A contractor that strips paint and contaminated surface from concrete floors needs a six-wheeled, tethered, remotely driven floor scabbler that collects and filters its own dust. Today its people walk behind hand-held tools, in the dust and close to the contamination. They need to stand off with a console while the machine works, and to change a full waste drum quickly.

The machines go straight to site crews, five a year. The crews repair them with ordinary tools and parts from normal stock, so nothing may depend on a long wait for tooling. The machine must pass through plant doorways and work on dry, rough, dusty concrete. If power or air fails, nothing may drop or roll away, and a dead machine must still be recoverable.

The site's compressor, the control console and the waste drum already exist.

| Need | Target or limit |
|---|---|
| Volume | 5 a year |
| Size in travel, drum in place | 2,000 long, 900 wide, 2,000 high (mm), at most |
| Mass, drum empty | 850 kg at most |
| Width worked in one pass | at least 400 mm |
| Output | 20 m²/h at 3 mm depth |
| Unworked strip along a side wall | 200 mm at most |
| Travel speed | at least 6 m/min |
| Parking without power | holds on a 10 % ramp |
| Waste drum | open steel drum, 538 mm across, 546 over the rim, 408 high, 130 kg full |
| Exhaust air | HEPA class H13 |
| Air supply | 6.2 bar, 280 scfm, claw coupling for 38 mm hose |
| Electric supply | two reversible 90 V DC channels, and 24 V DC; 820 W in all |

# The design

**What the supplies decide**

I start with power, because it rules out half the options. Clearing chips takes about 0.12 m³/s of air. At only 100 mbar of suction that is 0.12 × 10,000 = 1.2 kW before losses, and the console gives 820 W for everything. So the vacuum runs on compressed air, through ejectors. The cutting does too: seven hammers at 15 J and some 22 blows a second are 2.3 kW. Electricity is left for the wheels, their brakes, the valves and the sensors.

At 3 mm deep, 20 m²/h is 60 litres of solid concrete an hour, perhaps double that when loose. The drum holds about 87 litres, so it is changed roughly every 45 minutes. The drum therefore gets its own way out, with nothing to dismantle.

**Layout inside the doorway**

The head goes in front on an arm, the drum at the rear. Filters beside the drum would add a 610 mm chamber to a machine that is already 1.74 m long, and break the 2.0 m limit. I stack them instead: drum, dust chamber with two cartridges, HEPA box, ejectors, silencer. That comes to 1,778 mm.

The tower overhangs two braced posts that stand ahead of the drum. Rear posts in the same planes would leave the drum's rim 15 mm a side. The drum rides on a steel bed that rolls 600 mm rearward on cam followers, with a sprung plunger to hold it at each end. Four tapered pins centre it. An inflatable seal closes the 31 mm between rim and table; deflated, it clears the rim by 9.

**Seven hammers that must not lift the head**

I take stock carbide bits of 57 mm. Seven at a pitch of 66.7 span 457 mm. Their barrels are 88 across, so one row can't hold them. Two rows 80 apart give 104 between neighbouring centres, and 16 between barrels.

Each hammer is a valveless piston with a 60 bore and a 50 rod. At 6.2 bar it lifts with 0.62 × 864 = 536 N and strikes with a net 0.62 × 1,963 = 1,217 N. Barrels are 16MnCr5, case-hardened and ground; pistons are 42CrMo4, hardened and ground. At 35 sets a year this is turning and grinding work.

Seven striking together push up with 8.5 kN, far more than holds the head down. So the barrels are clamped in a steel carrier that floats 16 mm on four guide screws, under a weight and four springs of 13.2 N/mm. The springs press with 4 × 13.2 × 16 = 845 N as fitted and 1,690 N at the end of the float. I estimate 1,860 N holding the casters down, 170 N more than the springs' lift. That is under a tenth, so the force at the casters must be measured before release, and the lowering air raised if it falls short. The estimated mean recoil of 1,630 N, less 845 N and the carrier's 650 N of weight, floats it about 2.6 mm.

Two swivel casters set the head's height, and shims over them come out as the bits wear. A free pivot would let the head nod, so it hangs in two rubber torsion mounts of 43 N m a degree, with stops at 5 degrees. A brush skirt, a steel shroud and a stainless nozzle enclose the bits. In the nozzle's 66 mm neck the air moves at 35 m/s.

**Arm lift**

An electric spindle would hold a position, but the head has to follow the floor under a steady force. I use an air cylinder of 100 bore and 220 stroke. Its lever about the arm's pivot is 0.27 m raised and 0.37 m at work. The weights ask about 1,190 N m. At 6.2 bar, less 5 % friction, the raised cylinder gives 1,270 N m, which is too close. A small booster to 8 bar gives 1,640 N m raised and 2,200 at work.

At work, 2 bar on the rod side adds about 860 N at the casters. The cylinder's end lock holds the raised head without air; lower down a pilot check valve does. Nobody should have to trust either with a hand under the head. So a prop is first set round the extended rod, from beside the machine: a channel folded from 6 mm steel, 226 long, that stands between the cylinder's nose and the rod's nut. There the raised rod is bare for 728 − 75 − 424 = 229 mm, which leaves 3 mm of play. The head's 4.3 kN press on at least 100 mm² of it, which makes 43 MPa. A knob bars its mouth, and at other times holds it on the tower's left side. The arm is two 20 mm plates welded to a 60 mm square tube, turning on a 20 mm hardened shaft in bronze bushes.

**Wheels**

With a full drum the machine weighs about 870 kg, or 8.5 kN. Turning on the spot scrubs the end wheels sideways. With a third of the weight on each axle and a friction of 0.5, this takes 0.5 × 8.5 × 2/3 × 0.4365 = 1.24 kN m, or 1.85 kN of thrust a side. The middle wheels alone would grip with only 0.7 kN a side, so all six wheels are driven.

Two console channels suit one motor a side: 370 W at 1,750 rpm, a 150:1 worm gearbox, and 2:1 by duplex chain to the middle axle. Single chains go on to the ends. That gives 2.0 × 150 × 0.7 × 2 = 420 N m, about 410 after chain losses and 615 at peak current. The spin needs 380 N m at a friction of 0.5, and 530 at 0.7. At peak the drive chain pulls 615 / 0.0709 = 8.7 kN, of the 44.5 that break it. The gearboxes stand on a saddle between two bulkheads welded to both hull sides, which take that pull.

A worm can creep under vibration, so each motor has a spring-applied brake. A free-wheel lever on each gearbox lets a dead machine be towed by the eyes at the tail. Freed, it has no brake: on a ramp it needs chocks first, which aren't in the model yet.

**How it is made**

Five a year pays for no moulds or dies. Hull, arm, stand and tower are laser-cut mild steel, folded or rolled and welded, with sawn tube where it serves. Welded frames don't come out exact, so stand, arm and yoke each get shims. The legs are 20 mm aluminium, and the tower's lid is aluminium too. Wheels, bearings, chains, gearmotors, cylinder, casters, filters and valves are bought.

**Air, cables and assembly**

All air passes a filter and water separator into a square header across the stand. One 1 inch hose loops over to a manifold on the head, with slack for the lift, and seven small hoses feed the floating hammers. Another climbs to nine ejectors in the lid. The tether is gripped at the tower, so its plug takes no pull. A junction box there feeds the motors' leads and the valves.

The hull comes first, with axles, lift cylinder, gearmotors and chains, then stand, wheels, arm and the bench-built head. Deck and bed slide in from behind, and come out the same way to open the chains. The upper tower, pipes and hoses finish it. Cartridges drop out from below once the drum is out; the HEPA filter lifts out under the lid.

**Check against the brief**

- Volume: met for the pieces made for it, which need no moulds or dies. The drum seal, the rubber mounts and the gearboxes with their free-wheel levers are bought to order; their delivery is to be confirmed. A crew can't wait for them, so a spare drum seal, rubber mount and gearbox go into stock before the first delivery.
- Stand-off: the machine is driven from the console; how far off depends on the tether's length, still to be agreed with the buyer.
- Size: met, about 1,740 × 787 × 1,778 mm of 2,000 × 900 × 2,000.
- Mass: met, 750 kg of 850.
- Width: the span is met, 448 mm over the outer points. But the tracks don't overlap: ribs of 13 to 18 mm stay between them until they spall or a second pass takes them. As a clean single pass it is missed.
- Output: to be tested. It needs 0.74 m/min, a ninth of top speed; a second pass halves it.
- Wall strip: met, (787 − 448) / 2 = 170 mm of 200, with the machine's side at the wall.
- Travel: met, 2π × 0.205 × 1,750 / 300 = 7.5 m/min at 90 V. The drives are set to 78 V, and up to 90 − 370 / 4.8 = 13 V are lost in the motor: at rated current that leaves 7.5 × 65 / 77 = 6.3, against 6.
- Ramp: met by calculation; 175 N m is needed and each side's brake holds 2 × 300 = 600.
- Power or air failing: to be tested. Springs set the wheel brakes, and the raised head puts 1,190 / 0.275 = 4.3 kN on an end lock good for 5. That leaves 16 % for jolts, so the prop must be set before a tow. During a drum change it is missed: if the air fails then, dust can drop from the open chamber.
- Drum: fits, and the bed carries 130 kg: 170 mm past the last rollers, 1.3 kN bend each runner with 1.3 × 170 / 2 = 110 N m, or 41 MPa of the 235 at which it yields. Drawn out, its rim clears the table's edge by 9 mm; after a run of 590 it would still lie 1 mm under it. How quickly it changes isn't shown: a change must be timed, and a hoist for the full drum agreed with the buyer.
- Exhaust: the filter is H13; its seating is to be leak-tested.
- Air: met on estimate, 85 scfm for the hammers and 150 for the ejectors, 235 of 280.
- Electricity: met up to the motors' rated current. At 90 V a full-speed turn would take 2 × 90 × 4.8 + 65 = 929 W, so the console's drives are set to 78 V at most: 2 × 78 × 4.8 + 65 = 814 W. Missed above rated current: at peak only 52 V are allowed, 2 × 52 × 7.2 + 65 = 814 W. Such turns must be slower.

Four weak spots remain. The head may hop about 12 mm if all seven hammers start together; a slow-opening air valve against this, which the model lacks, has to be worked out and tested. A rear axle whose wheel alone finds grip is bent by its chain, 8.5 kN on a lever of 69 mm; with the torque this makes about 355 MPa at the keyway, where normalised C45 may yield at 305. Its inner bearing then takes 8.5 × 140 / 55 = 21.6 kN, more than its static rating of 15.3. Peak current adds half to all three; the outer bearing then takes 8.5 × 1.5 × 85 / 55 = 19.7 kN, and the single chain pulls 12.8 of the 22.2 kN that break it. The middle axle is no better off. When a front wheel alone grips, its chain puts 8.5 × 113 / 55 = 17.5 kN on the middle axle's inner bearing. The drive chain, pulling 410 / 0.0709 = 5.8 kN, adds 5.8 × 78 / 55 = 8.2 at some 25 degrees to it, which makes 25 kN. A lower current limit is no cure: this bearing allows only 410 × 15.3 / 25 = 250 N m, and the spin needs 380. The drive chain's 8.7 kN pulls on the gearbox's 28 mm shaft 49 mm outside the case, which the maker has to confirm. And the chamber's outlet has no gate, so during a drum change the vacuum must keep drawing inward, with a cover sheet slid under.

**To be done next**

The model that follows has none of these changes yet, and all four hold up its release.

1. A slide gate must close the chamber before the drum leaves, in case the air fails. Its runners and its own seal have to find room beside the drum's seal, in the 31 mm between rim and table.
2. The head needs nine hammers at a pitch of 47: 8 × 47 + 48 = 424 mm without ribs, on 85 × 9 / 7 + 150 = 259 scfm. Its mass, springs and hold-down must be worked out again.
3. All six axles, their bearings and the single chains must be made strong enough for the peak torque on one wheel. The middle axles' inner bearings alone need a static rating above 1.5 × 25 = 37.5 kN, so axles, keys and housings have to be sized anew with them.
4. Above rated current the drives must be held below 78 V, down to 52 at peak. Whether the console can do this by itself has to be worked out.

design.py (build123d, millimetres) builds the pieces and their assembly, and ends with product, the parts list, where each made piece names the folder of its shop programs. Its other words: bodies: what moves as one, the first standing still; joins: how the copies of a body hold; joints: a tree, each at 0 in the pose drawn; stops: copies that meet at the end of a range; loops: pins that close a linkage; couples: gears, screws, belts and cables; followers: pushed along until they touch; rolls: how it runs on the floor; springs: their two ends; cables: drawn only; order: each copy with the way it comes from, and how far; show: about six seconds of the product at work; along: threaded on before the wire is fixed; digs: goes into the ground; carries: the load of its use; yearly: how many are made in a year; spec: the ratings, loads, sizes and flows of such a product; drives: what moves each axis; tools: tool points with their payload; unit: two parts of one bought reducer or screw. Part 1 of 6:

FILE: design.py
"""The middle axle is at y = 0, the head toward -y, the machine's left side at +x.
Arm and head are dimensioned at work, with the casters on the floor, and stand raised by LIFT."""
import math

from build123d import *


X, Y, Z = Vector(1, 0, 0), Vector(0, 1, 0), Vector(0, 0, 1)
SIDES = (1, -1)
BASE = (Align.CENTER, Align.CENTER, Align.MIN)
CUT = Mode.SUBTRACT
COARSE = {3: 0.5, 4: 0.7, 5: 0.8, 6: 1, 8: 1.25, 10: 1.5, 12: 1.75, 16: 2, 20: 2.5}
CLEAR = {3: 3.4, 5: 5.5, 6: 6.6, 8: 9, 10: 11, 12: 13.5}
FINE = 1.5  # pitch of the air ports' metric threads
HALF_WIDTH, HEIGHT = 393.5, 1778

# Wheels: 4.80-8 tyres on 8 x 3.75 rims, five bolts on 114.3
WHEEL_PITCH, TYRE_R, TYRE_W = 436.5, 205, 120
WHEEL_X = HALF_WIDTH - TYRE_W / 2
RIM_R, BEAD_R, WELL_R, RIM_HALF, RIM_T = 120, 101.6, 90, 51, 3
WHEEL_PCD, WHEEL_BOLTS, DISC_T = 114.3, 5, 4

# Hull
HULL_X, SIDE_T, TUB_T, TUB_R = 260, 10, 6, 8
HULL_IN = HULL_X - SIDE_T
FLOOR_Z, HULL_TOP, NOSE_Y, CREASE_Z, CHIN_Y, TAIL_Y, SIDE_END = 114, 365, -612, 186, -585, 606, 660
TUB_LIP = 45  # at the tail
DECK_T, DECK_END, TRACK_END = 5, TAIL_Y + 4, 700
DECK_TOP = HULL_TOP + DECK_T
BAY_GAP, BAY_FRONT, DECK_SPLIT, SEAM = 4, -599, -275, 1  # deck, covers and well keep fingers and dust from the chains
WELL_HALF, WELL_END, WELL_SHELF = 63, -361, 26
ACCESS_D = 35  # plugged holes for a straight driver
LIP_SCREWS = [(x, TAIL_Y - 33) for x in (-200, -60, 60, 200)]
EDGE_X, COVER_SCREWS, DECK_SCREW = HULL_X - SIDE_T / 2, (-580, -310), -85
EDGE_SCREWS = [(s * EDGE_X, y) for ys in ([DECK_SCREW], COVER_SCREWS) for s in SIDES for y in ys]
EAR_R, EAR_HALF = 36, 68
TOW_EYE, TOW_R, TOW_D = (678, 250), 22, 22  # for towing and lashing, and for the supply hose's strain relief and whip check

# Stub axles, as distances from the centre plane
AXLE_END, STACK_X, SPROCKET_L, TOOTH_W = 152, 150, 27, 9
INNER_BEARING_X, OUTER_BEARING_X, SEAL_X, HUB_X, HUB_END = STACK_X + 3 * SPROCKET_L, 286, 309, 322, 372
BEARING = (35, 72, 17)  # 6207: the outboard one locates the axle, the inboard one floats in its bore
SEAL_D, SEAL_W, CLIP_D, CLIP_T, CLIP_GROOVE = 45, 8, 75, 2.5, 2.65  # DIN 3760 45 x 72 x 8, DIN 472 72
AXLE_D, SPROCKET_BORE, FIT, HUB_FIT = 35, 32, 0.03, 0.07
HOUSING_END, HOUSING_D, HOUSING_FLANGE, HOUSING_T = 318, 90, 150, 10
HOUSING_SCREWS = [(sz * 55, sy * 32) for sz in SIDES for sy in SIDES]  # above the axle, and along the hull
HUB_D, HUB_FLANGE, HUB_T = 68, 140, 14
CAP_SEAT, CAP_GRIP, CAP_L, CAP_DOME, CAP_T = 62, 8, 22, 4, 1.2  # the dust cap is driven onto a step of the hub
WHEEL_STUD_L, KNURL_D, KNURL_L, WHEEL_NUT_H = 60, 13, 12, 12
KEY_W, KEY_H, KEY_DEPTH, KEY_RISE = 10, 8, 5, 3.3  # DIN 6885
STACK_KEY, HUB_KEY = (192, 63), (346, 40)  # middle and length
WASHER_D, WASHER_T, SPROCKET_HUB_D, PINION_HUB_D = 48, 6, 50, 46

# Chain drive, greased: ISO 606 10B-2 of 54 links from each gearbox, 10B-1 of 74 links to the end axles
CHAIN_P, ROW_PITCH, ROLLER_D, LINK_H, LINK_T = 15.875, 16.59, 10.16, 14, 4
AXLE_TAKE_UP = 8  # the end axles slide in slots, until a link can be taken out
GEAR_TAKE_UP = 14  # a screw jacks each gearbox forward, through the 3 % by which its chain may wear
AXLE_TEETH, BULL_TEETH, PINION_TEETH, PINION_L = 19, 28, 14, 50
GEAR_X, GEAR_W, GEAR_Y, GEAR_Z, GEAR_SHAFT = 119, 98, -235, 315, 28
GEAR_HALF, GEAR_FOOT, GEAR_FOOT_HALF, GEAR_RATIO, WORM_RISE, WORM_D = 72, 15, 88, 150, 75, 36
MOTOR_D, MOTOR_L, ROTOR_D, BRAKE_D, BRAKE_L = 116, 230, 70, 104, 38
MOTOR_RIM, MOTOR_FLANGE, MOTOR_PCD, MOTOR_SPIGOT, MOTOR_SHAFT, MOTOR_STUB = 160, 10, 130, 110, 14, 30  # IEC 71 B5
GEAR_BOLTS = [(dx, dy) for dx in (-35, 35) for dy in (-70, 70)]
SADDLE_SLOTS = [(s * GEAR_X + dx, dy - GEAR_TAKE_UP / 2) for s in SIDES for dx, dy in GEAR_BOLTS]
BED_T, SADDLE_FRONT, SADDLE_HALF, GEAR_WASHER_T = 10, -353, GEAR_X + GEAR_W / 2, 4
SADDLE_TOP = GEAR_Z - GEAR_HALF
BULKHEAD_Y, BULKHEAD_TOP, WINDOW_R = -125, 295, 6
SLACK_WINDOW, TOP_WINDOW, DRIVE_WINDOW = ((168, 195), (138, 172)), ((168, 195), (236, 270)), ((195, 239), (182, 226))  # x and z of the chains' ways
JACK_X, JACK_Z, JACK_L = 152, SADDLE_TOP + 9, 55

# Arm
PIVOT_Y, PIVOT_Z, LIFT = -170, 470, 35
PIN_D, PIN_WASHER_T, BUSH_D, BOSS_D, BOSS_END, BUSH_COLLAR = 20, 4, 25, 48, 243, 3.5
COLLAR_D, PIVOT_SHIM = 38, 3  # the shims give the welded arm room between the hull's ears, and are chosen to leave 0.5 of play
ARM_X, ARM_T, ARM_TOP, ARM_TIP = 202, 20, 598, (-845, -810)
ARM_KNEE, ARM_HEEL, ARM_EYE_R = -300, -345, 38
POST_FOOT, POST_LEAN, POST_L, POST_W = (-547, 629), 17, 190, 66
BRIDGE, BRIDGE_WALL = 60, 5
YOKE_Y, YOKE_Z, YOKE_T, YOKE_EYE_R = (-848, -728), 485, 20, 76
YOKE_IN = HALF_WIDTH - YOKE_T
PAD_T, PAD_W = 10, 96
ARM_LOW = YOKE_Z + YOKE_T + PAD_T
PAD_BOLTS = [(ARM_X + ARM_T / 2 + dx, y) for dx in (-32, 32) for y in (-825, -751)]
HEAD_Y, HEAD_Z, TILT = -790, 325, 5
MOUNT_D, MOUNT_PCD, MOUNT_BACK_PCD, MOUNT_PIN = 130, 66, 84, 16
YOKE_SHIM = 1.5  # gives the head room to enter the welded yoke, and is chosen to suit

# Lift cylinder: ISO 15552, bore 100, with an MP6 rear eye and an ISO 8139 rod eye. Its stroke goes on past the level pose, so that the casters carry the head and follow the floor
RAM_FOOT, RAM_DROP, RAM_STROKE = (-512, 162), 95, 220
RAM_BASE, RAM_BASE_SCREWS = (108, 100), [(s * 43, RAM_FOOT[0] + dy) for s in SIDES for dy in (-36, 36)]
RAM_BORE, RAM_CAP, RAM_CAP_L, RAM_TAIL, RAM_ROD, RAM_PISTON = 100, 112, 40, 41, 25, 58
EYE_W, EYE_R, LUG_X, LUG_T = 25, 25, 13, 10
WEB_T, UPRIGHT_L = 6, RAM_DROP + BRIDGE / 2  # two lugs and a web make the upright under the bridge
ROD_PORT_D, LOWERING_L, PILOT_LINE = 12, 30, (12, RAM_CAP / 2 + 10)  # the lowering regulator in the rod side's port, and the pilot hose beside the barrel

# Head
LEG_X, LEG_T, LEG_Y, LEG_TOP = 292, 20, (-893, -692), 425
LEG_OUT = LEG_X + LEG_T
BLOCK_W, BLOCK_Y, BLOCK_Z = 44, (-872, -765), (114, 198)
STEM_Y, STEM_D, CASTER_R, CASTER_TRAIL, SWIVEL_Z = -828, 25, 38, 20, 92  # the axles run ahead of the head's pivot, against the drag of brush and bits
BLOCK_SCREWS, STEM_SCREW_Z, STEM_FLAT = [(STEM_Y + s * 23, 168) for s in SIDES], 136, 11
SHIM_T, SHIMS = 1.5, 2  # over each caster; they come out as the bits wear
CHEEK_X, CHEEK_T, CHEEK_Y = 246, 12, (-909, -812)
MANIFOLD, MANIFOLD_D, MANIFOLD_WALL, PLUG_COLLAR = (-872, 383), 50, 6, 20
MANIFOLD_INLET_X, MANIFOLD_BAND_X = 25, -20
INLET_DROOP, INLET_TURN = 40, 45  # the inlet points forward and down, clear of the floating hammers, and its bend turns toward the hose
UPPER_ROD, UPPER_ROD_D, LOWER_ROD, LOWER_ROD_D = (-892, 298), 32, (-890, 255), 22
STAY = (-835, 258)
SOLE_Z, SOLE_T, SOLE_FRONT, SOLE_HALF, SOLE_KNEE = 90, 20, -886, 172, -778
SOLE_TOP = SOLE_Z + SOLE_T
SOLE_SCREWS, SOLE_PINS = ([(y, SOLE_Z + SOLE_T / 2) for y in ys] for ys in ((-757, -705), (-740, -722)))
SOLE_PIN_D, SOLE_PIN_L = 8, 30
SHROUD_T, SHROUD_Z, BRUSH_T, BRUSH_LUG = 3, 38, 12, 3
BRUSH_WINDOW = 22  # 0.12 m3/s pass it at 18 m/s
BRUSH_SCREWS = [(s * x, y) for s in SIDES for x, y in ((66, -866), (232, -805), (155, -712))]  # driven from below
NOZZLE_T, NOZZLE_R, NOZZLE_TOP, NOZZLE_HALF, NOZZLE_THROAT = 2, 4, 132, 168, 41
NOZZLE_BACK = SOLE_FRONT - SHROUD_T
NOZZLE_LINE = [(-897, 14), (-925, 42), (-972, NOZZLE_TOP)]
NECK_Y, NECK_D, NECK_L, NOZZLE_SCREW_X = -932, 70, 70, 95
LIP_T, LIP_LAP, LIP_HANG = 3, 14, 15

# Hammers: seven bits of 57 span 457; the ribs of 13 to 18 between their points' tracks spall off or go in a second pass, and the creep speed sets the depth
BIT_D, CUT_WIDTH = 57, 457
BIT_PITCH = (CUT_WIDTH - BIT_D) / 6
FRONT_ROW, REAR_ROW = -825, -745
HAMMERS = [(k * BIT_PITCH, REAR_ROW if k % 2 else FRONT_ROW) for k in range(-3, 4)]
STROKE, SWING, FLOAT = 64, 61, 16  # a piston's travel between its stops, how high it flies at work, and the carrier's travel
DIG = 18  # a piston's lower stop lets its bit this far under the casters: it strikes hollows 8 deep, and below that shuts its inlet and lands on air
REST = 42  # the pistons stand this far up their stroke, inside the skirt: the seals' friction holds them where the air leaves them
BIT_L, SPIGOT_D, SPIGOT_Z, BIT_PIN_Z, BIT_PIN_D = 58, 25, 27, 42, 8
PISTON_ROD, PISTON_D, PISTON_PLAY, PISTON_TOP = 50, 60, 0.04, 215  # a ground, oiled fit
RING_Z, RING_W, RING_FLOOR = 206, 3.2, 52.5  # ISO 7425-1 groove for the piston seal, which stays above the inlet and passes no port
SLIPPER_BORE, RING_CORD, BORE_LEAD, BORE_LEAD_ANGLE = 56.9, 2.62, 2.5, 20  # an O-ring, at rest in the groove, presses a PTFE ring on the bore
WIPER_Z, WIPER_D, WIPER_W, WIPER_MOUTH, ROD_LEAD = 117, 58, 5, 53, 4  # ISO 6195 C: a wiper in the barrel's nose keeps grit out of that fit and oil in it
BARREL_Z, BARREL_D, BARREL_NECK, BARREL_TOP, BARREL_THREAD = 114, 88, 70, 297, 64
SHOULDER_Z, EXHAUST_Z, INLET_Z, INLET_D, HAMMER_TOP = 191, 159, 202, 6.5, 313  # the inlet has its elbow's bore
ELBOW_THREAD, ELBOW_L = 10, 6  # M10 x 1
PORT_Z, PORT_GROOVE, AIRWAY_D, HOLLOW_D = 139, 14, 10, 20  # the exhaust shuts after 32 of lift, and air passes to the top after 45
ROOT_R = 0.5  # roots are rounded against cracks from the quench and the blows
CARRIER_Z, CARRIER_T, CLAMP_GAP = 125, 25, 1
CARRIER_TOP = CARRIER_Z + CARRIER_T
NECK_TOP = CARRIER_TOP + 0.2
FRONT_CLAMP, REAR_CLAMP = (180, 59), (248, 52)  # half length and depth
FRONT_CLAMP_SCREWS = [-BIT_PITCH, BIT_PITCH]
REAR_CLAMP_SCREWS = [-2 * BIT_PITCH, 0, 2 * BIT_PITCH]
GUIDES = [(s * x, y) for s in SIDES for x, y in ((208, -826), (268, -731))]  # centred on the seven hammers' recoil
GUIDE_D, GUIDE_L, GUIDE_PLAY = 16, 120, 0.5
BUFFER_D, BUFFER_BORE, CUP_T = 32, 17, 4  # the carrier lands on the buffers
# The carrier's 66 kg float on four springs of 13.2 N/mm and take the recoil's peaks. The springs lift the head by 845 N as fitted
# and by 1690 N at the end of the float, less than the 1860 N of weight and lowering air that hold its casters down.
SPRING_D, SPRING_WIRE, SPRING_COILS, SPRING_FREE = 32, 4, 9, 92
SPRING_L = SOLE_TOP + GUIDE_L - CUP_T - CARRIER_TOP
WEIGHT_T, HOSE_DROP = 25, 58

# Drum and its bed
TOWER_Y, DRUM_R, DRUM_H = 245, 269, 408
TRACK_Y, TRACK_H, ROLLER_Z, ROLLERS = -70, 42, 391, (30, 300, 515, 675)
FOLLOWER_D, FOLLOWER_W, STUD_D, STUD_L, STUD_THREAD = 26, 12, 10, 23, 12  # KR26
TRAY_Y, TRAY_HALF, TRAY_Z, TRAY_T, TRAY_TRAVEL = -110, 248, 408, 8, 600  # drawn out, the drum's rim clears the table by 9
TRAY_TOP = TRAY_Z + TRAY_T
TRAY_KNEE, TRAY_TONGUE, RUNNER_END = 370, (120, 590), 540  # behind the drum the bed narrows to a tongue for its handle and latch
HANDLE_Y, HANDLE_HALF, HANDLE_H, HANDLE_D = 570, 50, 45, 12
RUNNER_W, RUNNER_H, RUNNER_WALL = 20, 36, 4
DOG_Y, STOP_SIZE, DOG_H, STOP_X = -70, (80, 30, 35), 30, (-20, 20)
BUMPER_D, BUMPER_L, BUMPER_Z = 25, 30, 390  # each pair takes 45 J in 12 mm
HOME_LATCH, OUT_LATCH, LATCH_D, LATCH_TIP, LATCH_LIFT = (90, 550), (190, -60), 10, 378, 12  # one plunger holds the bed in, the other out
STRIKE_W, STRIKE_H, STRIKE_LAND, STRIKE_RAMP = 20, 17, 4, 25  # each rides up a ramp and drops in behind it
DRUM_PLAY, DRUM_PIN_D, DRUM_PIN_TIP, DRUM_PIN_H, DRUM_PIN_SPIGOT = 3, 24, 8, 34, 10
DRUM_PIN_R = DRUM_R + DRUM_PLAY + DRUM_PIN_D / 2
DRUM_PINS = [(DRUM_PIN_R * math.cos(math.radians(a)), TOWER_Y + DRUM_PIN_R * math.sin(math.radians(a))) for a in (60, 120, 225, 315)]

# Stand: the tower overhangs two braced posts, so that the drum is free at the rear
STAND_Y, FOOT_T, FOOT_HALF, FOOT_Z = WHEEL_PITCH / 2, 25, (22, 52), (278, 335, 420)
FOOT_BOLTS, FOOT_DOWELS, DOWEL_D = [(0, z) for z in (292, 319, 346)], [(s * 36, 345) for s in SIDES], 12  # the dowels take the tower's moment
FOOT_SHIM = 3  # gives the welded stand room to go over the hull, and is chosen to suit
STAND_X, STAND_SECTION, STAND_Z = HULL_X + FOOT_SHIM + FOOT_T, (40, 60, 5), 360
STAND_OUT, STAND_FRONT = STAND_X + STAND_SECTION[0], -STAND_Y - STAND_SECTION[1] / 2
TABLE_Z, TABLE_T, TABLE_HALF, TABLE_R, OUTLET_R, RAIL_END = 855, 12, 340, 318, 242.5, 170
DRUM_SEAL_R, DRUM_SEAL_W, DRUM_SEAL_H, DRUM_SEAL_WALL = 266, 40, 22, 3
SEAL_RING_T, SEAL_RING_H, SEAL_RING_GAP, SEAL_STEM = 3, 20, 3, 18  # two rings hold the seal in a channel; the outer one is open by 3 degrees for its stem
FEELER_Y, FEELER_Z, FEELER_D, FEELER_RANGE, DRUM_VALVE = -60, 795, 10, (-6, 12), (30, 60)  # the drum's wall opens a valve that lets air to the seal
TABLE_TOP = TABLE_Z + TABLE_T
JIG_HOLES = [(s * x, y) for s in SIDES for x, y in ((240, -205), (270, 10))]  # hold the table for milling and welding
RAIL_SECTION, BRACE_Z, BRACE_LEAN = (30, 40, 3), 540, 35
BRACE_L = (TABLE_Z - BRACE_Z) / math.cos(math.radians(BRACE_LEAN))
WING_T, WING_LINE = 5, [(TOWER_Y, 1050), (115, 1050), (35, 953), (-150, 950)]
PROP_H, PROP_T, PROP_MOUTH, PROP_AT = 46, 6, 26, (-15, 928)  # carries the raised head during service, and is stowed on the left wing
PROP_PAD_L = PROP_H - PROP_T + 0.5
HEADER, HEADER_WALL, HEADER_HALF, HEADER_Z = 50, 6, 372, 875
HEADER_Y = STAND_FRONT - HEADER / 2
MAIN_D, MAIN_WALL, MAIN_Z, MAIN_END, MAIN_R, MAIN_THREAD = 33, 3.5, 735, 480, 66, 22
MAIN_X = STAND_OUT + MAIN_D / 2
FILTER_Y, FILTER_HEAD, BOWL_D, BOWL_L = 100, (92, 110, 80), 88, 200  # all air passes the filter and its water separator
FILTER_FRONT, FILTER_REAR = (FILTER_Y + s * (FILTER_HEAD[1] / 2 - MAIN_THREAD) for s in (-1, 1))  # the pipes' ends in it
HANGERS, HANGER_T, HANGER_HALF, HANGER_CAP, HANGER_SCREW_X, HANGER_TOP = (192, 290), 20, 38, 30, 27, (294, 312)
PANEL_T, PANEL_Z = 3, (600, TABLE_Z)
REGULATOR, LIFT_VALVE, SEAL_VALVE, SPLITTER = (25, 744), (38, 658), (-150, 748), (-70, 650)
VALVE_OUT, VALVE_PORT, SPOOL_HALF, SPOOL_PORTS, SPOOL_COIL, SEAL_BODY, SEAL_COIL = 26, 30, 38, 11, 26, 22, 46  # their axes stand this far off the panel, and their ports this far from the axes
GROMMET, GROMMET_D, BOOSTER, SOCKET_PITCH = (-140, 812), 26, (140, 665), 22
VACUUM_X, HAMMER_VALVE_X, OILER_Y, PILOT_X = 297, -305, -385, -300
NIPPLE_L, STAND_PIPE, PILOT_RISE, PILOT_REACH = 76, 28, 17, 38  # the control air's nipple reaches up into the header, above any water
STRAINER_KNEE, STRAINER_ANGLE, STRAINER_L = 10, 64, 58  # a nylon strainer in its elbow leads down to the booster's tube
COCK_Z, COCK_TOP, VACUUM_TOP, VACUUM_TAIL = 82, 144, 184, 110  # above the header
LEVER_X, LEVER_Z, LEVER_T, LEVER_SQUARE = 56, 100, 5, 9
PORT_D, PORT_L, HOSE_D, BARB_D, BARB_L = 27, 14, 38, 25, 30  # M27 x 2 ports, 1 inch air hose
PORT_BOSS_D, PORT_BOSS_L, PORT_BORE = 40, 16, 20

# Vacuum tower
CHAMBER_R, CHAMBER_T, FLANGE_Z = 305, 3, 1320
HOPPER_T, HOPPER_SLOPE = 2, 60  # leaves no ledge for dust round the outlet
FLANGE_R, FLANGE_T, FLANGE_BOLT_R, GASKET_T, PLATE_T = 336, 8, 323, 2, 6
GASKET_FREE = 2.5  # squeezed to GASKET_T
FLANGE_BOLTS = [(FLANGE_BOLT_R * math.sin(math.radians(a)), TOWER_Y - FLANGE_BOLT_R * math.cos(math.radians(a))) for a in range(0, 360, 36)]
PLATE_Z = FLANGE_Z + FLANGE_T + GASKET_T
PLATE_TOP = PLATE_Z + PLATE_T
STUB_D, STUB_WALL, STUB_FROM, STUB_L, INLET_L, CAP_DEPTH = 100, 3, 282, 70, 100, 40
STUB_LEAD, STUB_LEAD_ANGLE = 5, 15  # ISO 3601-2 lead-in for the cuff's O-ring
STUBS = [(-90, 1058), (35, 1040), (145, 1040)]  # bearing and height: the inlet, two hand-tool ports
PROBE, PROBE_D, PROBE_THREAD, PROBE_L = (0, 235), 18, 30, 400  # it looks from below the cartridges at the heap's peak, and trips 40 under the rim
PROBE_GLAND = (122, 1360)
RELIEF, RELIEF_D = (210, 1482), 42
CUFF_D, CUFF_FROM, CUFF_L, CUFF_SHOULDER = 120, 332, 158, 128
SLEEVE_D, SLEEVE_L, BAND_W = 86, 48, 12  # the suction hose's rubber end, and its clamp
CUFF_SOCKET = STUB_FROM + INLET_L - CUFF_FROM
CUFF_SCREW_Z, CUFF_SEAL_Z, CORD, CORD_DEPTH, CORD_GROOVE = 24, 36, 3, 2.5, 4
BAFFLE_Y, BAFFLE_Z, BAFFLE_HALF, BAFFLE_T, BAFFLE_SLOPE = 0, (985, 1122), 90, 5, 55
SUCTION_D, RIB_D, RIB_PITCH = 75, 7, 14
CARTRIDGES, CARTRIDGE_D, CARTRIDGE_L, TIE_L = [(s * 150, 215) for s in SIDES], 203, 390, 430
SHEET_T, SHEET_R = 3, 3
PLENUM_HALF, PLENUM_Y, BOX_Z = 250, (90, 330), 1517
BOX_HALF, BOX_Y, BOX_TOP, FRAME_T = 346, (-12, 365), 1680, 8
HEPA, HEPA_H, HEPA_Y, HEPA_RIM = (610, 305), 150, 200, 18  # 24 x 12 inch face
HEPA_SEAT_T, HEPA_GASKET_FREE = 5, 7  # four thrust screws, with 3.5 of travel each way, squeeze the foam to 5
LID_HALF, LID_Y, LID_BAR, LID_H, LID_T = 350, (18, 387), 20, 35, 5
LID_Z = BOX_TOP + GASKET_T
LID_TOP = LID_Z + LID_H + LID_T
EJECTORS, JET_Y, JET_Z = [68 * k for k in range(-4, 5)], 180, 1700
JET_TUBE_D, JET_TUBE_WALL, VENTURI_D, VENTURI_L, VENTURI_THREAD = 28, 6, 28, 128, 24
JET_D, JET_L, JET_THREAD, JET_STUD, JET_FLATS, JET_THROAT = 12, 18, 8, 7, 10, 3
LID_FRONT_SCREWS = [(x, LID_Y[0] + LID_BAR / 2) for x in (-306, -102, 102, 306)]
LID_REAR_SCREWS = [(x, LID_Y[1] - LID_BAR / 2) for x in (-306, -102, 102, 306)]
LID_SIDE_SCREWS = [(s * (LID_HALF - LID_BAR / 2), y) for s in SIDES for y in (110, 280)]
CLAMP_SCREWS = [(HEPA[0] / 2 + 14, y) for y in (90, 310)]
CLAMP_W, CLAMP_H, CLAMP_ARM, THRUST_X, THRUST_PAD, THRUST_L = 20, 21, 10, HEPA[0] / 2 - 8, 16, 32
SILENCER_HALF, SILENCER_Y, SILENCER_T, SILENCER_END, FOAM_T = 356, -70, 2, 10, 15
SILENCER_SCREWS, SILENCER_RIB, TEST_PORTS = (1702, 1756), 238, [(-17, 1715), (3, 1693)]
SILENCER_PLATES = [s * x for s in SIDES for x in (SILENCER_HALF - SILENCER_END / 2, SILENCER_RIB)]  # ends and ribs
NAME_PLATE, DIAL_TAG, DIAL_TAG_Z, BOX_PLUG = (192, 148, 1), (64, 10, 1), 1364, (-246, 35)
DIALS, DIAL_Z, DIAL_D, DIAL_DEPTH = (-200, -68, 193), 1447, 116, 73
DIRTY_TAP, CLEAN_TAP = (DIALS[0], 50), (sum(DIALS[:2]) / 2, 35)  # where the gauges sense
PURGE_Z, PURGE_D, PURGE_WALL, PURGE_R, PURGE_OUT = 1425, 20, 2.5, 40, 28
TANK_D, TANK_HALF, TANK_Z, TANK_FOOT, TANK_PAD, TANK_INLET_X = 130, 220, 1597, 5, (30, 15, 130), -150  # 5 litres, which one pulse empties by more than half
TANK_GAP = 2  # between shell and feet
TANK_Y, TANK_PAD_X, TANK_SCREW_Z = BOX_Y[1] + TANK_PAD[1] + TANK_FOOT + TANK_GAP + TANK_D / 2, TANK_HALF + 5, 50
FEED_D, FEED_WALL, FEED_R, FEED_X, FEED_Y, FEED_LOW, FEED_HIGH = 16, 1.5, 35, -188, -60, 884, 1366
UNION_Z, FITTING_REACH = 1296, 10  # a tube ends this far from the middle of its elbow, and half as far from that of its union
FEED_LINE = [(FEED_X, STAND_FRONT + 12, FEED_LOW), (FEED_X, FEED_Y, FEED_LOW), (FEED_X, FEED_Y, UNION_Z - FITTING_REACH / 2)]
FEED_CORNER, FEED_KNEE, FEED_END = (Vector(x, y, FEED_HIGH) for x, y in ((FEED_X, FEED_Y), (-292, 70), (-292, 420)))
FEED_WAY = (FEED_KNEE - FEED_CORNER).normalized()
FLANGE_LINE = [tuple(p) for p in (FEED_CORNER + FEED_WAY * FITTING_REACH, FEED_KNEE, FEED_END)]
ANCHOR, ANCHOR_D, ANCHOR_EAR, GRIP_L, TETHER_D = (-240, 514), 25, 26, 50, 14  # where the tether is gripped
FEED_CLIP_Y, LEAD_CLIP_Z, LEAD_D = 105, 1240, 10
LEADS = [(FEED_X - 36 + 11 * k, FEED_Y - 14) for k in range(3)]
CASE, CASE_Z, CASE_WALL, CASE_LID = (190, 110, 160), 1428, 3, 4
CASE_Y = PLENUM_Y[1]
GLAND_D, SOCKET_D = 16, 32
BOARD, BOARD_R, BOARD_HOLE, BOARD_T, BOARD_LIFT = (140, 120), 3, 5, 1.6, 8
PLUGS = {"power": (36, -51), "signals": (8, -37), "motor supply": (38, 20), "right motor": (52, 42), "left motor": (24, 42), "brakes": (54, -34), "splitter": (-30, 50),
         "right purge": (30, -34), "left purge": (-52, -4), "probe": (-50, -50), "stop": (0, -4)}  # sockets on the board


# ---------------------------------------------------------------- features

DRILLED = []  # the holes of the piece being built that are drilled, not cut with its outline
TURNED = []  # its outer and inner turned profile


def at(point, way=Z, x_dir=None):
    """The place at a point whose z axis runs along way."""
    return Plane(Vector(point), x_dir=x_dir, z_dir=way).location


def ring(d, count, first=0):
    return [(d / 2 * math.cos(a), d / 2 * math.sin(a)) for a in (math.radians(first + 360 * k / count) for k in range(count))]


def rod(point, way, d, length, mode=Mode.ADD):
    with Locations(at(point, way)):
        Cylinder(d / 2, length, align=BASE, mode=mode)


def hexagon(point, way, flats, length, mode=Mode.ADD):
    with BuildSketch(Plane(Vector(point), z_dir=way), mode=Mode.PRIVATE) as outline:
        RegularPolygon(flats / 2, 6, major_radius=False)
    extrude(outline.sketch, length, dir=way, mode=mode)


def block(x, y, z, mode=Mode.ADD):
    """A box between two values on each axis."""
    with Locations((sum(x) / 2, sum(y) / 2, sum(z) / 2)):
        Box(abs(x[1] - x[0]), abs(y[1] - y[0]), abs(z[1] - z[0]), mode=mode)


def drilled(points, way, d, depth, blind=False, tap=False, pitch=None, ream=False, sink=0):
    """Holes from points along way. A blind thread is drilled four pitches deeper, and ends in the drill's point; a reamed hole has a lead-in."""
    pitch, sink = (pitch or COARSE[d]) if tap else 0, round(d) + 1.5 if ream else sink
    core = round((d - pitch) * 10 + 0.01) / 10 if tap else d
    full = depth + 4 * pitch * blind
    line = [(0, 0), (sink / 2, 0), (d / 2, (sink - d) / 2)] if sink else [(0, 0), (d / 2, 0)]
    line += [(d / 2, depth)] + ([(core / 2, depth), (core / 2, full)] if tap and blind else []) + [(0, full + 0.3 * core * blind)]
    with BuildSketch(Plane.XZ, mode=Mode.PRIVATE) as half:
        Polygon(*line, align=None)
    tool = revolve(half.sketch, Axis.Z, mode=Mode.PRIVATE)
    with Locations(*(at(p, way) for p in points)):
        add(tool, mode=CUT)
    DRILLED.extend(dict(at=Vector(p), way=Vector(way), d=d, core=core, depth=depth, full=full, blind=blind, pitch=pitch, ream=ream, sink=sink) for p in points)


def stepped(start, steps, edge=0.5, inside=False):
    """(radius, z) along steps of (diameter, end), with the outer corners chamfered. A step marked "groove" keeps sharp flanks."""
    points, way = [], 1 if inside else -1
    for k, (d, end, *groove) in enumerate(steps):
        for z, other, inward in ((start, steps[k - 1] if k else None, 1), (end, steps[k + 1] if k + 1 < len(steps) else None, -1)):
            drop = edge * 4 if other is None else 0 if len(other) > 2 else (other[0] - d) * way / 2
            c = min(edge, drop)
            points += [(d / 2 + way * c, z), (d / 2, z + inward * c)][::inward] if c > 0.1 else [(d / 2, z)]
        start = end
    return [p for k, p in enumerate(points) if not k or math.dist(p, points[k - 1]) > 1e-6]


def turned(outer, inner=None, roots=()):
    """A body of revolution about z; both profiles are (radius, z) with z rising. roots: (diameter, from, to) of round-cornered reliefs."""
    with BuildSketch(Plane.XZ, mode=Mode.PRIVATE) as half:
        Polygon(*outer, *(inner or [(0, outer[0][1]), (0, outer[-1][1])])[::-1], align=None)
        for d, start, end in roots:
            with Locations((d / 2, (start + end) / 2)):
                if end - start > 2 * ROOT_R:
                    SlotOverall(end - start, 2 * ROOT_R, rotation=90, mode=CUT)
                else:
                    Circle(ROOT_R, mode=CUT)
    revolve(half.sketch, Axis.Z)
    TURNED[:] = [outer, inner, roots]


def folded(line, t, r, halves):
    """Sheet of thickness t, bent about x with inner radius r along the mid-line (y, z); halves: its half width at each point."""
    points = [Vector(0, y, z) for y, z in line]
    halves = halves if isinstance(halves, list) else [halves] * len(line)
    ways = [(b - a).normalized() for a, b in zip(points, points[1:])]
    backs = [0, *((r + t / 2) * math.tan(math.radians(u.get_angle(v)) / 2) for u, v in zip(ways, ways[1:])), 0]
    for k, way in enumerate(ways):
        a, b, normal = points[k] + way * backs[k], points[k + 1] - way * backs[k + 1], X.cross(way)
        corners = [a - X * halves[k], a + X * halves[k], b + X * halves[k + 1], b - X * halves[k + 1]]
        extrude(Face(Wire.make_polygon([c - normal * t / 2 for c in corners])), t, dir=normal)
        if k + 1 < len(ways):
            axis = way.cross(ways[k + 1]).normalized()
            edge = Face(Wire.make_polygon([b + X * (u * halves[k + 1]) + normal * (v * t / 2) for u, v in ((-1, -1), (1, -1), (1, 1), (-1, 1))]))
            revolve(edge, Axis(b + axis.cross(way) * (r + t / 2), axis), way.get_angle(ways[k + 1]))


def box_tube(plane, w, h, wall, length):
    with BuildSketch(plane, mode=Mode.PRIVATE) as section:
        RectangleRounded(w, h, 1.5 * wall)
        RectangleRounded(w - 2 * wall, h - 2 * wall, 0.5 * wall, mode=CUT)
    extrude(section.sketch, length)


def bent_tube(line, d, wall, radius):
    with BuildLine(mode=Mode.PRIVATE) as path:
        FilletPolyline(*line, radius=radius)
    with BuildSketch(Plane(line[0], z_dir=Vector(line[1]) - Vector(line[0])), mode=Mode.PRIVATE) as section:
        Circle(d / 2)
        Circle(d / 2 - wall, mode=CUT)
    sweep(section.sketch, path.wire())


def mirrored(half):
    """A symmetric outline from its half at +x."""
    return [*half, *((-x, y) for x, y in half[::-1])]


def raised(point):
    """Where a point of the arm or head lies with the arm up."""
    return tuple((RAISED * Pos(*point)).position)


def on_post(along, across=0):
    """(y, z) on the arm's leaning post, along it and toward its rear."""
    a = math.radians(POST_LEAN)
    return POST_FOOT[0] - along * math.sin(a) + across * math.cos(a), POST_FOOT[1] + along * math.cos(a) + across * math.sin(a)


def arm_angle(length):
    """The angle at the pivot between the cylinder's two pins."""
    a, b = (math.dist((PIVOT_Y, PIVOT_Z), pin) for pin in (RAM_FOOT, RAM_EYE))
    return math.degrees(math.acos((a * a + b * b - length * length) / (2 * a * b)))


def pitch_radius(teeth):
    return CHAIN_P / 2 / math.sin(math.pi / teeth)


def radial(bearing, z, r):
    """The place on the tower at radius r, its z axis pointing outward."""
    way = Vector(math.cos(math.radians(bearing)), math.sin(math.radians(bearing)))
    return at(Vector(0, TOWER_Y, z) + way * r, way, Z)


RAISED = Pos(0, PIVOT_Y, PIVOT_Z) * Rot(-LIFT, 0, 0) * Pos(0, -PIVOT_Y, -PIVOT_Z)
BRIDGE_AT = on_post(POST_L - POST_W / 2)
RAM_EYE = on_post(POST_L - POST_W / 2 - RAM_DROP)
RAM_WAY = Vector(raised((0, *RAM_EYE))) - Vector(0, *RAM_FOOT)
RAM_LONG = RAM_WAY.length
RAM_NOSE = RAM_TAIL + RAM_CAP_L + RAM_PISTON + RAM_STROKE
PROP_L = math.floor((RAM_LONG - 75) - (RAM_NOSE + RAM_CAP_L + 25) - 2)  # from the barrel's nose to the nut of the extended rod, less at least 2 of play
REED_Z = RAM_NOSE - RAM_PISTON / 2 - RAM_LONG + math.dist(RAM_EYE, RAM_FOOT)  # beside the piston with the head on the floor
REED_END = RAM_NOSE - RAM_PISTON / 2 - RAM_STROKE  # and with the head in the deepest dip
ROD_PORT = Vector(0, RAM_CAP / 2, RAM_NOSE + RAM_CAP_L / 2)
LIFT_END = arm_angle(RAM_LONG) - arm_angle(RAM_LONG - RAM_STROKE)
TUB_LINE = [(NOSE_Y, HULL_TOP), (NOSE_Y, CREASE_Z), (CHIN_Y, FLOOR_Z), (TAIL_Y, FLOOR_Z), (TAIL_Y, HULL_TOP)]
TUB_FLOOR = FLOOR_Z + TUB_T
SOLE_LINE = [(SOLE_HALF, SOLE_FRONT), (LEG_X, SOLE_KNEE), (LEG_X, LEG_Y[1])]
SLANT = (Vector(*SOLE_LINE[1]) - Vector(*SOLE_LINE[0])).normalized()
SLANT_OUT = SLANT.cross(Z)
SOLE_MID = SOLE_Z + SOLE_T / 2
INLET_WAY = -Y.rotate(Axis.X, INLET_DROOP)
SHROUD_SCREWS = [(Vector(s * p.X, p.Y, SOLE_MID), Vector(s * SLANT_OUT.X, SLANT_OUT.Y)) for s in SIDES for p in [Vector(*SOLE_LINE[0]) + SLANT * 22]]
BACK_SCREWS = (-2 * BIT_PITCH, 0, 2 * BIT_PITCH)


def inset(line, by):
    """A polyline moved to its left."""
    ways = [(Vector(*b) - Vector(*a)).normalized() for a, b in zip(line, line[1:])]
    lefts = [Z.cross(w) for w in (ways[0], *ways, ways[-1])]
    return [tuple(Vector(*p) + (u + v) * (by / (1 + u.dot(v))))[:2] for p, u, v in zip(line, lefts, lefts[1:])]


# ---------------------------------------------------------------- hull

def make_hull_side():
    with BuildPart() as side:
        with BuildSketch(Plane.YZ):
            Polygon(*TUB_LINE[:3], (SIDE_END, FLOOR_Z), (SIDE_END, HULL_TOP), align=None)
            lean = math.atan2(EAR_HALF, PIVOT_Z - HULL_TOP) - math.asin(EAR_R / math.hypot(EAR_HALF, PIVOT_Z - HULL_TOP))
            dy, dz = EAR_R * math.cos(lean), EAR_R * math.sin(lean)
            Polygon((PIVOT_Y - EAR_HALF, HULL_TOP), (PIVOT_Y + EAR_HALF, HULL_TOP), (PIVOT_Y + dy, PIVOT_Z + dz), (PIVOT_Y - dy, PIVOT_Z + dz), align=None)
            with Locations((PIVOT_Y, PIVOT_Z)):
                Circle(EAR_R)
            SlotCenterPoint((SIDE_END, TOW_EYE[1]), TOW_EYE, 2 * TOW_R)
            with Locations(TOW_EYE):
                Circle(TOW_D / 2, mode=CUT)
            for d, holes in ((HOUSING_D + 0.5, [(0, 0)]), (CLEAR[10], HOUSING_SCREWS)):
                with Locations(*((y, TYRE_R + z) for z, y in holes)):
                    Circle(d / 2, mode=CUT)
                with Locations(*((s * (WHEEL_PITCH + AXLE_TAKE_UP / 2) + y, TYRE_R + z) for s in SIDES for z, y in holes)):
                    SlotCenterToCenter(AXLE_TAKE_UP, d, mode=CUT)
        extrude(amount=SIDE_T)
        drilled([(0, y - STAND_Y, z) for y, z in FOOT_BOLTS], X, 10, SIDE_T, tap=True)
        drilled([(0, y - STAND_Y, z) for y, z in FOOT_DOWELS], X, DOWEL_D, SIDE_T, ream=True)
        drilled([(0, PIVOT_Y, PIVOT_Z)], X, PIN_D + FIT, SIDE_T, ream=True)
        drilled([(SIDE_T / 2, y, HULL_TOP) for x, y in EDGE_SCREWS if x > 0], -Z, 5, 15, blind=True, tap=True)
    return side.part


def make_hull_tub():
    with BuildPart() as tub:
        folded(inset([*TUB_LINE, (TAIL_Y - TUB_LIP, HULL_TOP)], TUB_T / 2), TUB_T, TUB_R, HULL_IN)
        drilled([(x, y, HULL_TOP) for x, y in LIP_SCREWS], -Z, 6, TUB_T, tap=True)
        for x, y in RAM_BASE_SCREWS:
            rod((x, y, FLOOR_Z), Z, CLEAR[8], TUB_T, CUT)
        for x, y in SADDLE_SLOTS:
            rod((x, GEAR_Y + y, FLOOR_Z), Z, ACCESS_D, TUB_T, CUT)
    return tub.part


def bulkhead(top, *windows):
    with BuildSketch(Plane.XZ, mode=Mode.PRIVATE) as outline:
        Polygon(*mirrored([(HULL_IN, TUB_FLOOR), (HULL_IN, top)]), align=None)
        for x, z in windows:
            with Locations(*((s * sum(x) / 2, sum(z) / 2) for s in SIDES)):
                RectangleRounded(x[1] - x[0], z[1] - z[0], WINDOW_R, mode=CUT)
    extrude(outline.sketch, BED_T, dir=Y)


def make_motor_saddle():
    """Lies on two ribs between two bulkheads, which carry the chains' pull to both hull sides."""
    with BuildPart() as saddle:
        with BuildSketch():
            Polygon(*mirrored([(SADDLE_HALF, SADDLE_FRONT + BED_T / 2), (SADDLE_HALF, BULKHEAD_Y)]), align=None)
            with Locations(*((x, GEAR_Y + y) for x, y in SADDLE_SLOTS)):
                SlotCenterToCenter(GEAR_TAKE_UP, CLEAR[10], rotation=90, mode=CUT)
        extrude(amount=BED_T)
    return saddle.part


def make_front_bulkhead():
    with BuildPart() as front:
        bulkhead(SADDLE_TOP - BED_T, SLACK_WINDOW)
    return front.part


def make_rear_bulkhead():
    with BuildPart() as rear:
        bulkhead(BULKHEAD_TOP, SLACK_WINDOW, TOP_WINDOW, DRIVE_WINDOW)
        drilled([(s * JACK_X, 0, JACK_Z) for s in SIDES], Y, 10, BED_T, tap=True)
    return rear.part


def make_saddle_rib():
    with BuildPart() as rib:
        block((-TUB_T / 2, TUB_T / 2), (SADDLE_FRONT + BED_T, BULKHEAD_Y), (TUB_FLOOR, SADDLE_TOP - BED_T))
    return rib.part


def make_well_side():
    with BuildPart() as side:
        with BuildSketch(Plane.YZ) as outline:
            Polygon(*inset(TUB_LINE, TUB_T)[:3], (WELL_END, TUB_FLOOR), (WELL_END, HULL_TOP), align=None)
            fillet([v for v in outline.vertices() if v.X < WELL_END - 1 and v.Y < HULL_TOP - 1], TUB_R + 1)
            with Locations((-WHEEL_PITCH, TYRE_R)):
                Circle(ACCESS_D / 2, mode=CUT)
        extrude(amount=SHEET_T)
    return side.part


def make_well_end():
    """Its shelf closes the deck between the motors."""
    with BuildPart() as end:
        folded(inset([(WELL_END + WELL_SHELF, HULL_TOP), (WELL_END, HULL_TOP), (WELL_END, TUB_FLOOR)], SHEET_T / 2), SHEET_T, SHEET_R, WELL_HALF)
    return end.part


def make_access_plug():
    with BuildPart() as plug:
        turned([(ACCESS_D / 2 - 1, -9), (ACCESS_D / 2 + 0.5, -7), (ACCESS_D / 2 + 0.5, 0), (ACCESS_D / 2 + 4, 0), (ACCESS_D / 2 + 3, 2)])
    return plug.part


def make_cylinder_base():
    with BuildPart() as base:
        with BuildSketch():
            with Locations((0, RAM_FOOT[0])):
                RectangleRounded(*RAM_BASE, 6)
        extrude(amount=LUG_T)
        drilled([(x, y, 0) for x, y in RAM_BASE_SCREWS], Z, 8, LUG_T, tap=True)
    return base.part


def make_cylinder_rib():
    (y, z), foot = RAM_FOOT, TUB_FLOOR + LUG_T
    with BuildPart() as rib:
        with BuildSketch(Plane.YZ) as outline:
            Polygon((y - 42, foot), (y + 42, foot), (y + 22, z + 26), (y - 22, z + 26), align=None)
            fillet(outline.vertices().group_by(Axis.Y)[-1], 18)
        extrude(amount=LUG_T)
        drilled([(0, y, z)], X, PIN_D + FIT, LUG_T, ream=True)
    return rib.part


BAY_MOTOR, BAY_RIM, BAY_GEAR = (size / 2 + BAY_GAP for size in (MOTOR_D, MOTOR_RIM, GEAR_W))
BAY_FLANGE = GEAR_Y - GEAR_HALF + MOTOR_FLANGE + BAY_GAP


def make_deck():
    """Draws out rearward with its tracks, and lays the chains open."""
    back, ear, inner = GEAR_Y + GEAR_HALF + 2, PIVOT_Y + EAR_HALF + SEAM, HULL_IN - SEAM
    with BuildPart() as deck:
        with BuildSketch() as outline:
            Polygon(*mirrored([(GEAR_X - BAY_RIM, WELL_END), (GEAR_X - BAY_RIM, BAY_FLANGE), (GEAR_X - BAY_GEAR, BAY_FLANGE), (GEAR_X - BAY_GEAR, back), (GEAR_X + BAY_GEAR, back),
                               (GEAR_X + BAY_GEAR, DECK_SPLIT), (inner, DECK_SPLIT), (inner, ear), (HULL_X, ear), (HULL_X, TRACK_END), (HULL_IN, TRACK_END), (HULL_IN, DECK_END)]), align=None)
            fillet(outline.vertices().group_by(Axis.Y)[-2], 12)
            with Locations(*LIP_SCREWS):
                Circle(CLEAR[6] / 2, mode=CUT)
        extrude(amount=DECK_T)
        drilled([(s * EDGE_X, DECK_SCREW, DECK_T) for s in SIDES], -Z, CLEAR[5], DECK_T)
    return deck.part


def make_motor_cover():
    """Comes off sideways over the front tyre; the right-hand one is the same plate turned over."""
    tail = GEAR_Y - GEAR_TAKE_UP - GEAR_HALF - MOTOR_L - BRAKE_L - BAY_GAP
    rear, well, shelf = DECK_SPLIT - SEAM, WELL_HALF - SHEET_T, WELL_END + WELL_SHELF
    with BuildPart() as cover:
        with BuildSketch() as outline:
            Polygon((SEAM / 2, NOSE_Y), (HULL_X, NOSE_Y), (HULL_X, rear), (GEAR_X + BAY_GEAR, rear), (GEAR_X + BAY_GEAR, BAY_FLANGE), (GEAR_X + BAY_RIM, BAY_FLANGE),
                    (GEAR_X + BAY_RIM, shelf), (GEAR_X + BAY_MOTOR, shelf), (GEAR_X + BAY_MOTOR, tail), (well, tail), (well, BAY_FRONT), (SEAM / 2, BAY_FRONT), align=None)
            fillet(outline.vertices().group_by(Axis.X)[-1], 3)
        extrude(amount=DECK_T)
        drilled([(EDGE_X, y, DECK_T) for y in COVER_SCREWS], -Z, CLEAR[5], DECK_T)
    return cover.part


def make_track():
    with BuildPart() as track:
        block((0, SIDE_T), (TRACK_Y, TRACK_END), (0, TRACK_H))
        drilled([(0, y, ROLLER_Z - DECK_TOP) for y in ROLLERS], X, STUD_D, SIDE_T, ream=True)
    return track.part


def make_bed_stop():
    with BuildPart() as stop:
        Box(*STOP_SIZE, align=BASE)
        drilled([(x, STOP_SIZE[1] / 2, BUMPER_Z - DECK_TOP) for x in STOP_X], -Y, 8, STOP_SIZE[1], tap=True)
    return stop.part


def make_bed_bumper():
    with BuildPart() as bumper:
        turned([(4, -20), (4, 0), (BUMPER_D / 2, 0), (BUMPER_D / 2, BUMPER_L - 2), (BUMPER_D / 2 - 2, BUMPER_L)])
    return bumper.part

def make_bed_dog():
    with BuildPart() as dog:
        Box(*STOP_SIZE[:2], DOG_H, align=BASE)
        drilled([(x, 0, DOG_H) for x in STOP_X], -Z, 10, DOG_H, tap=True)
    return dog.part


def make_latch_strike():
    """The plunger's pin rests against its face at y = 0."""
    toe = STRIKE_LAND + (STRIKE_H - 2) / math.tan(math.radians(STRIKE_RAMP))
    with BuildPart() as strike:
        with BuildSketch(Plane.YZ):
            Polygon((0, 0), (toe, 0), (toe, 2), (STRIKE_LAND, STRIKE_H), (0, STRIKE_H), align=None)
        extrude(amount=STRIKE_W / 2, both=True)
    return strike.part


def make_drum_pin():
    """A tapered guide; it brings a drum that is set down 10 aside onto its place."""
    with BuildPart() as pin:
        turned([*stepped(-TRAY_T + 2, [(DRUM_PIN_SPIGOT - 0.1, 0), (DRUM_PIN_D, 8)])[:-2], (DRUM_PIN_D / 2, 8), (DRUM_PIN_TIP / 2, DRUM_PIN_H)])
    return pin.part


def make_bed_plate():
    with BuildPart() as bed:
        with BuildSketch() as outline:
            Polygon(*mirrored([(TRAY_HALF, TRAY_Y), (TRAY_HALF, TRAY_KNEE), TRAY_TONGUE]), align=None)
            fillet([v for v in outline.vertices() if v.Y > 0], 40)
            fillet(outline.vertices().group_by(Axis.Y)[0], 6)
        extrude(amount=TRAY_T)
        drilled([(x, y, TRAY_T) for x, y in DRUM_PINS], -Z, DRUM_PIN_SPIGOT, TRAY_T)
        drilled([(x, DOG_Y, TRAY_T) for x in STOP_X], -Z, CLEAR[10], TRAY_T)
        drilled([(x, y, TRAY_T) for x, y in (HOME_LATCH, OUT_LATCH)], -Z, 20, TRAY_T, tap=True, pitch=FINE)
    return bed.part


def make_bed_runner():
    with BuildPart() as runner:
        with BuildSketch(Plane.XZ):
            Rectangle(RUNNER_W, RUNNER_H, align=(Align.MIN, Align.CENTER))
            with Locations((RUNNER_WALL, 0)):
                Rectangle(RUNNER_W, RUNNER_H - 2 * RUNNER_WALL, align=(Align.MIN, Align.CENTER), mode=CUT)
        extrude(amount=(RUNNER_END - TRAY_Y) / 2, both=True)
    return runner.part


def make_bed_handle():
    with BuildPart() as handle:
        with BuildLine():
            FilletPolyline(*((x, 0, z) for x, z in mirrored([(HANDLE_HALF, 0), (HANDLE_HALF, HANDLE_H)])), radius=1.5 * HANDLE_D)
        with BuildSketch():
            with Locations((HANDLE_HALF, 0)):
                Circle(HANDLE_D / 2)
        sweep()
    return handle.part


# ---------------------------------------------------------------- stub axles; z is the distance from the centre plane

def make_bearing_housing():
    seat, clip = BEARING[1], OUTER_BEARING_X + BEARING[2]
    with BuildPart() as housing:
        turned(stepped(INNER_BEARING_X, [(HOUSING_D, HULL_X), (HOUSING_FLANGE, HULL_X + HOUSING_T), (HOUSING_D, HOUSING_END)], 1),
               stepped(INNER_BEARING_X, [(seat, INNER_BEARING_X + BEARING[2] + 1), (65, OUTER_BEARING_X), (seat, clip), (CLIP_D, clip + CLIP_GROOVE, "groove"), (seat, HOUSING_END)], inside=True))
        drilled([(x, y, HULL_X + HOUSING_T) for x, y in HOUSING_SCREWS], -Z, CLEAR[10], HOUSING_T)
    return housing.part


def make_housing_ring():
    """The four screws' nut, inside the hull; it slides with the housing."""
    with BuildPart() as plate:
        with BuildSketch():
            Circle(HOUSING_FLANGE / 2)
            Circle(HOUSING_D / 2 + 0.25, mode=CUT)
        extrude(amount=HOUSING_T)
        drilled([(x, y, HOUSING_T) for x, y in HOUSING_SCREWS], -Z, 10, HOUSING_T, tap=True)
    return plate.part


def make_axle():
    seal = OUTER_BEARING_X + BEARING[2]
    with BuildPart() as axle:
        turned(stepped(AXLE_END, [(SPROCKET_BORE - FIT, INNER_BEARING_X + 1), (AXLE_D + 0.01, seal), (SEAL_D, HUB_X), (AXLE_D - HUB_FIT, HUB_END - 2)], 1))
        for (middle, length), d in ((STACK_KEY, SPROCKET_BORE), (HUB_KEY, AXLE_D)):
            with BuildSketch(Plane.YZ.offset(d / 2 - KEY_DEPTH)):
                with Locations((0, middle)):
                    SlotOverall(length, KEY_W, rotation=90)
            extrude(amount=KEY_H, mode=CUT)
        drilled([(0, 0, AXLE_END)], Z, 12, 24, blind=True, tap=True)
        drilled([(0, 0, HUB_END - 2)], -Z, 12, 24, blind=True, tap=True)
    return axle.part


def sleeve(d, bore, length, edge=0.5):
    with BuildPart() as part:
        turned(stepped(0, [(d, length)], edge), stepped(0, [(bore, length)], edge, inside=True))
    return part.part


def make_bearing_spacer():
    return sleeve(42, AXLE_D + 0.3, OUTER_BEARING_X - INNER_BEARING_X - BEARING[2])


def make_sprocket_hub():
    """Carries an axle's platewheels, which are welded on in a jig."""
    length = INNER_BEARING_X - STACK_X
    with BuildPart() as hub:
        turned(stepped(0, [(SPROCKET_HUB_D - 0.1, length)]), stepped(0, [(SPROCKET_BORE, length)], inside=True))
        block((0, SPROCKET_BORE / 2 + KEY_RISE), (-KEY_W / 2, KEY_W / 2), (0, length), CUT)
    return hub.part


def washer(d, bore, t):
    with BuildPart() as part:
        with BuildSketch():
            Circle(d / 2)
            Circle(bore / 2, mode=CUT)
        extrude(amount=t)
    return part.part


def make_end_washer():
    return washer(WASHER_D, CLEAR[12], WASHER_T)


def make_hub():
    with BuildPart() as hub:
        turned(stepped(HUB_X, [(HUB_FLANGE, HUB_X + HUB_T), (HUB_D, HUB_END - CAP_GRIP), (CAP_SEAT, HUB_END)], 1), stepped(HUB_X, [(AXLE_D, HUB_END)], inside=True))
        block((0, AXLE_D / 2 + KEY_RISE), (-KEY_W / 2, KEY_W / 2), (HUB_X, HUB_END), CUT)
        drilled([(x, y, HUB_X) for x, y in ring(WHEEL_PCD, WHEEL_BOLTS)], Z, KNURL_D, HUB_T, ream=True)
    return hub.part


def make_dust_cap():
    bore = CAP_SEAT / 2 - 0.1
    with BuildPart() as cap:
        for r, top, mode in ((bore + CAP_T, CAP_L, Mode.ADD), (bore, CAP_L - CAP_T, CUT)):
            with BuildSketch(Plane.XZ) as half:
                with BuildLine():
                    Polyline((0, top + CAP_DOME), (0, 0), (r, 0), (r, top))
                    TangentArc((0, top + CAP_DOME), (r, top), tangent=(1, 0))
                make_face()
                fillet(half.vertices().sort_by_distance((r, top, 0))[0], r - 24)
            revolve(axis=Axis.Z, mode=mode)
    return cap.part
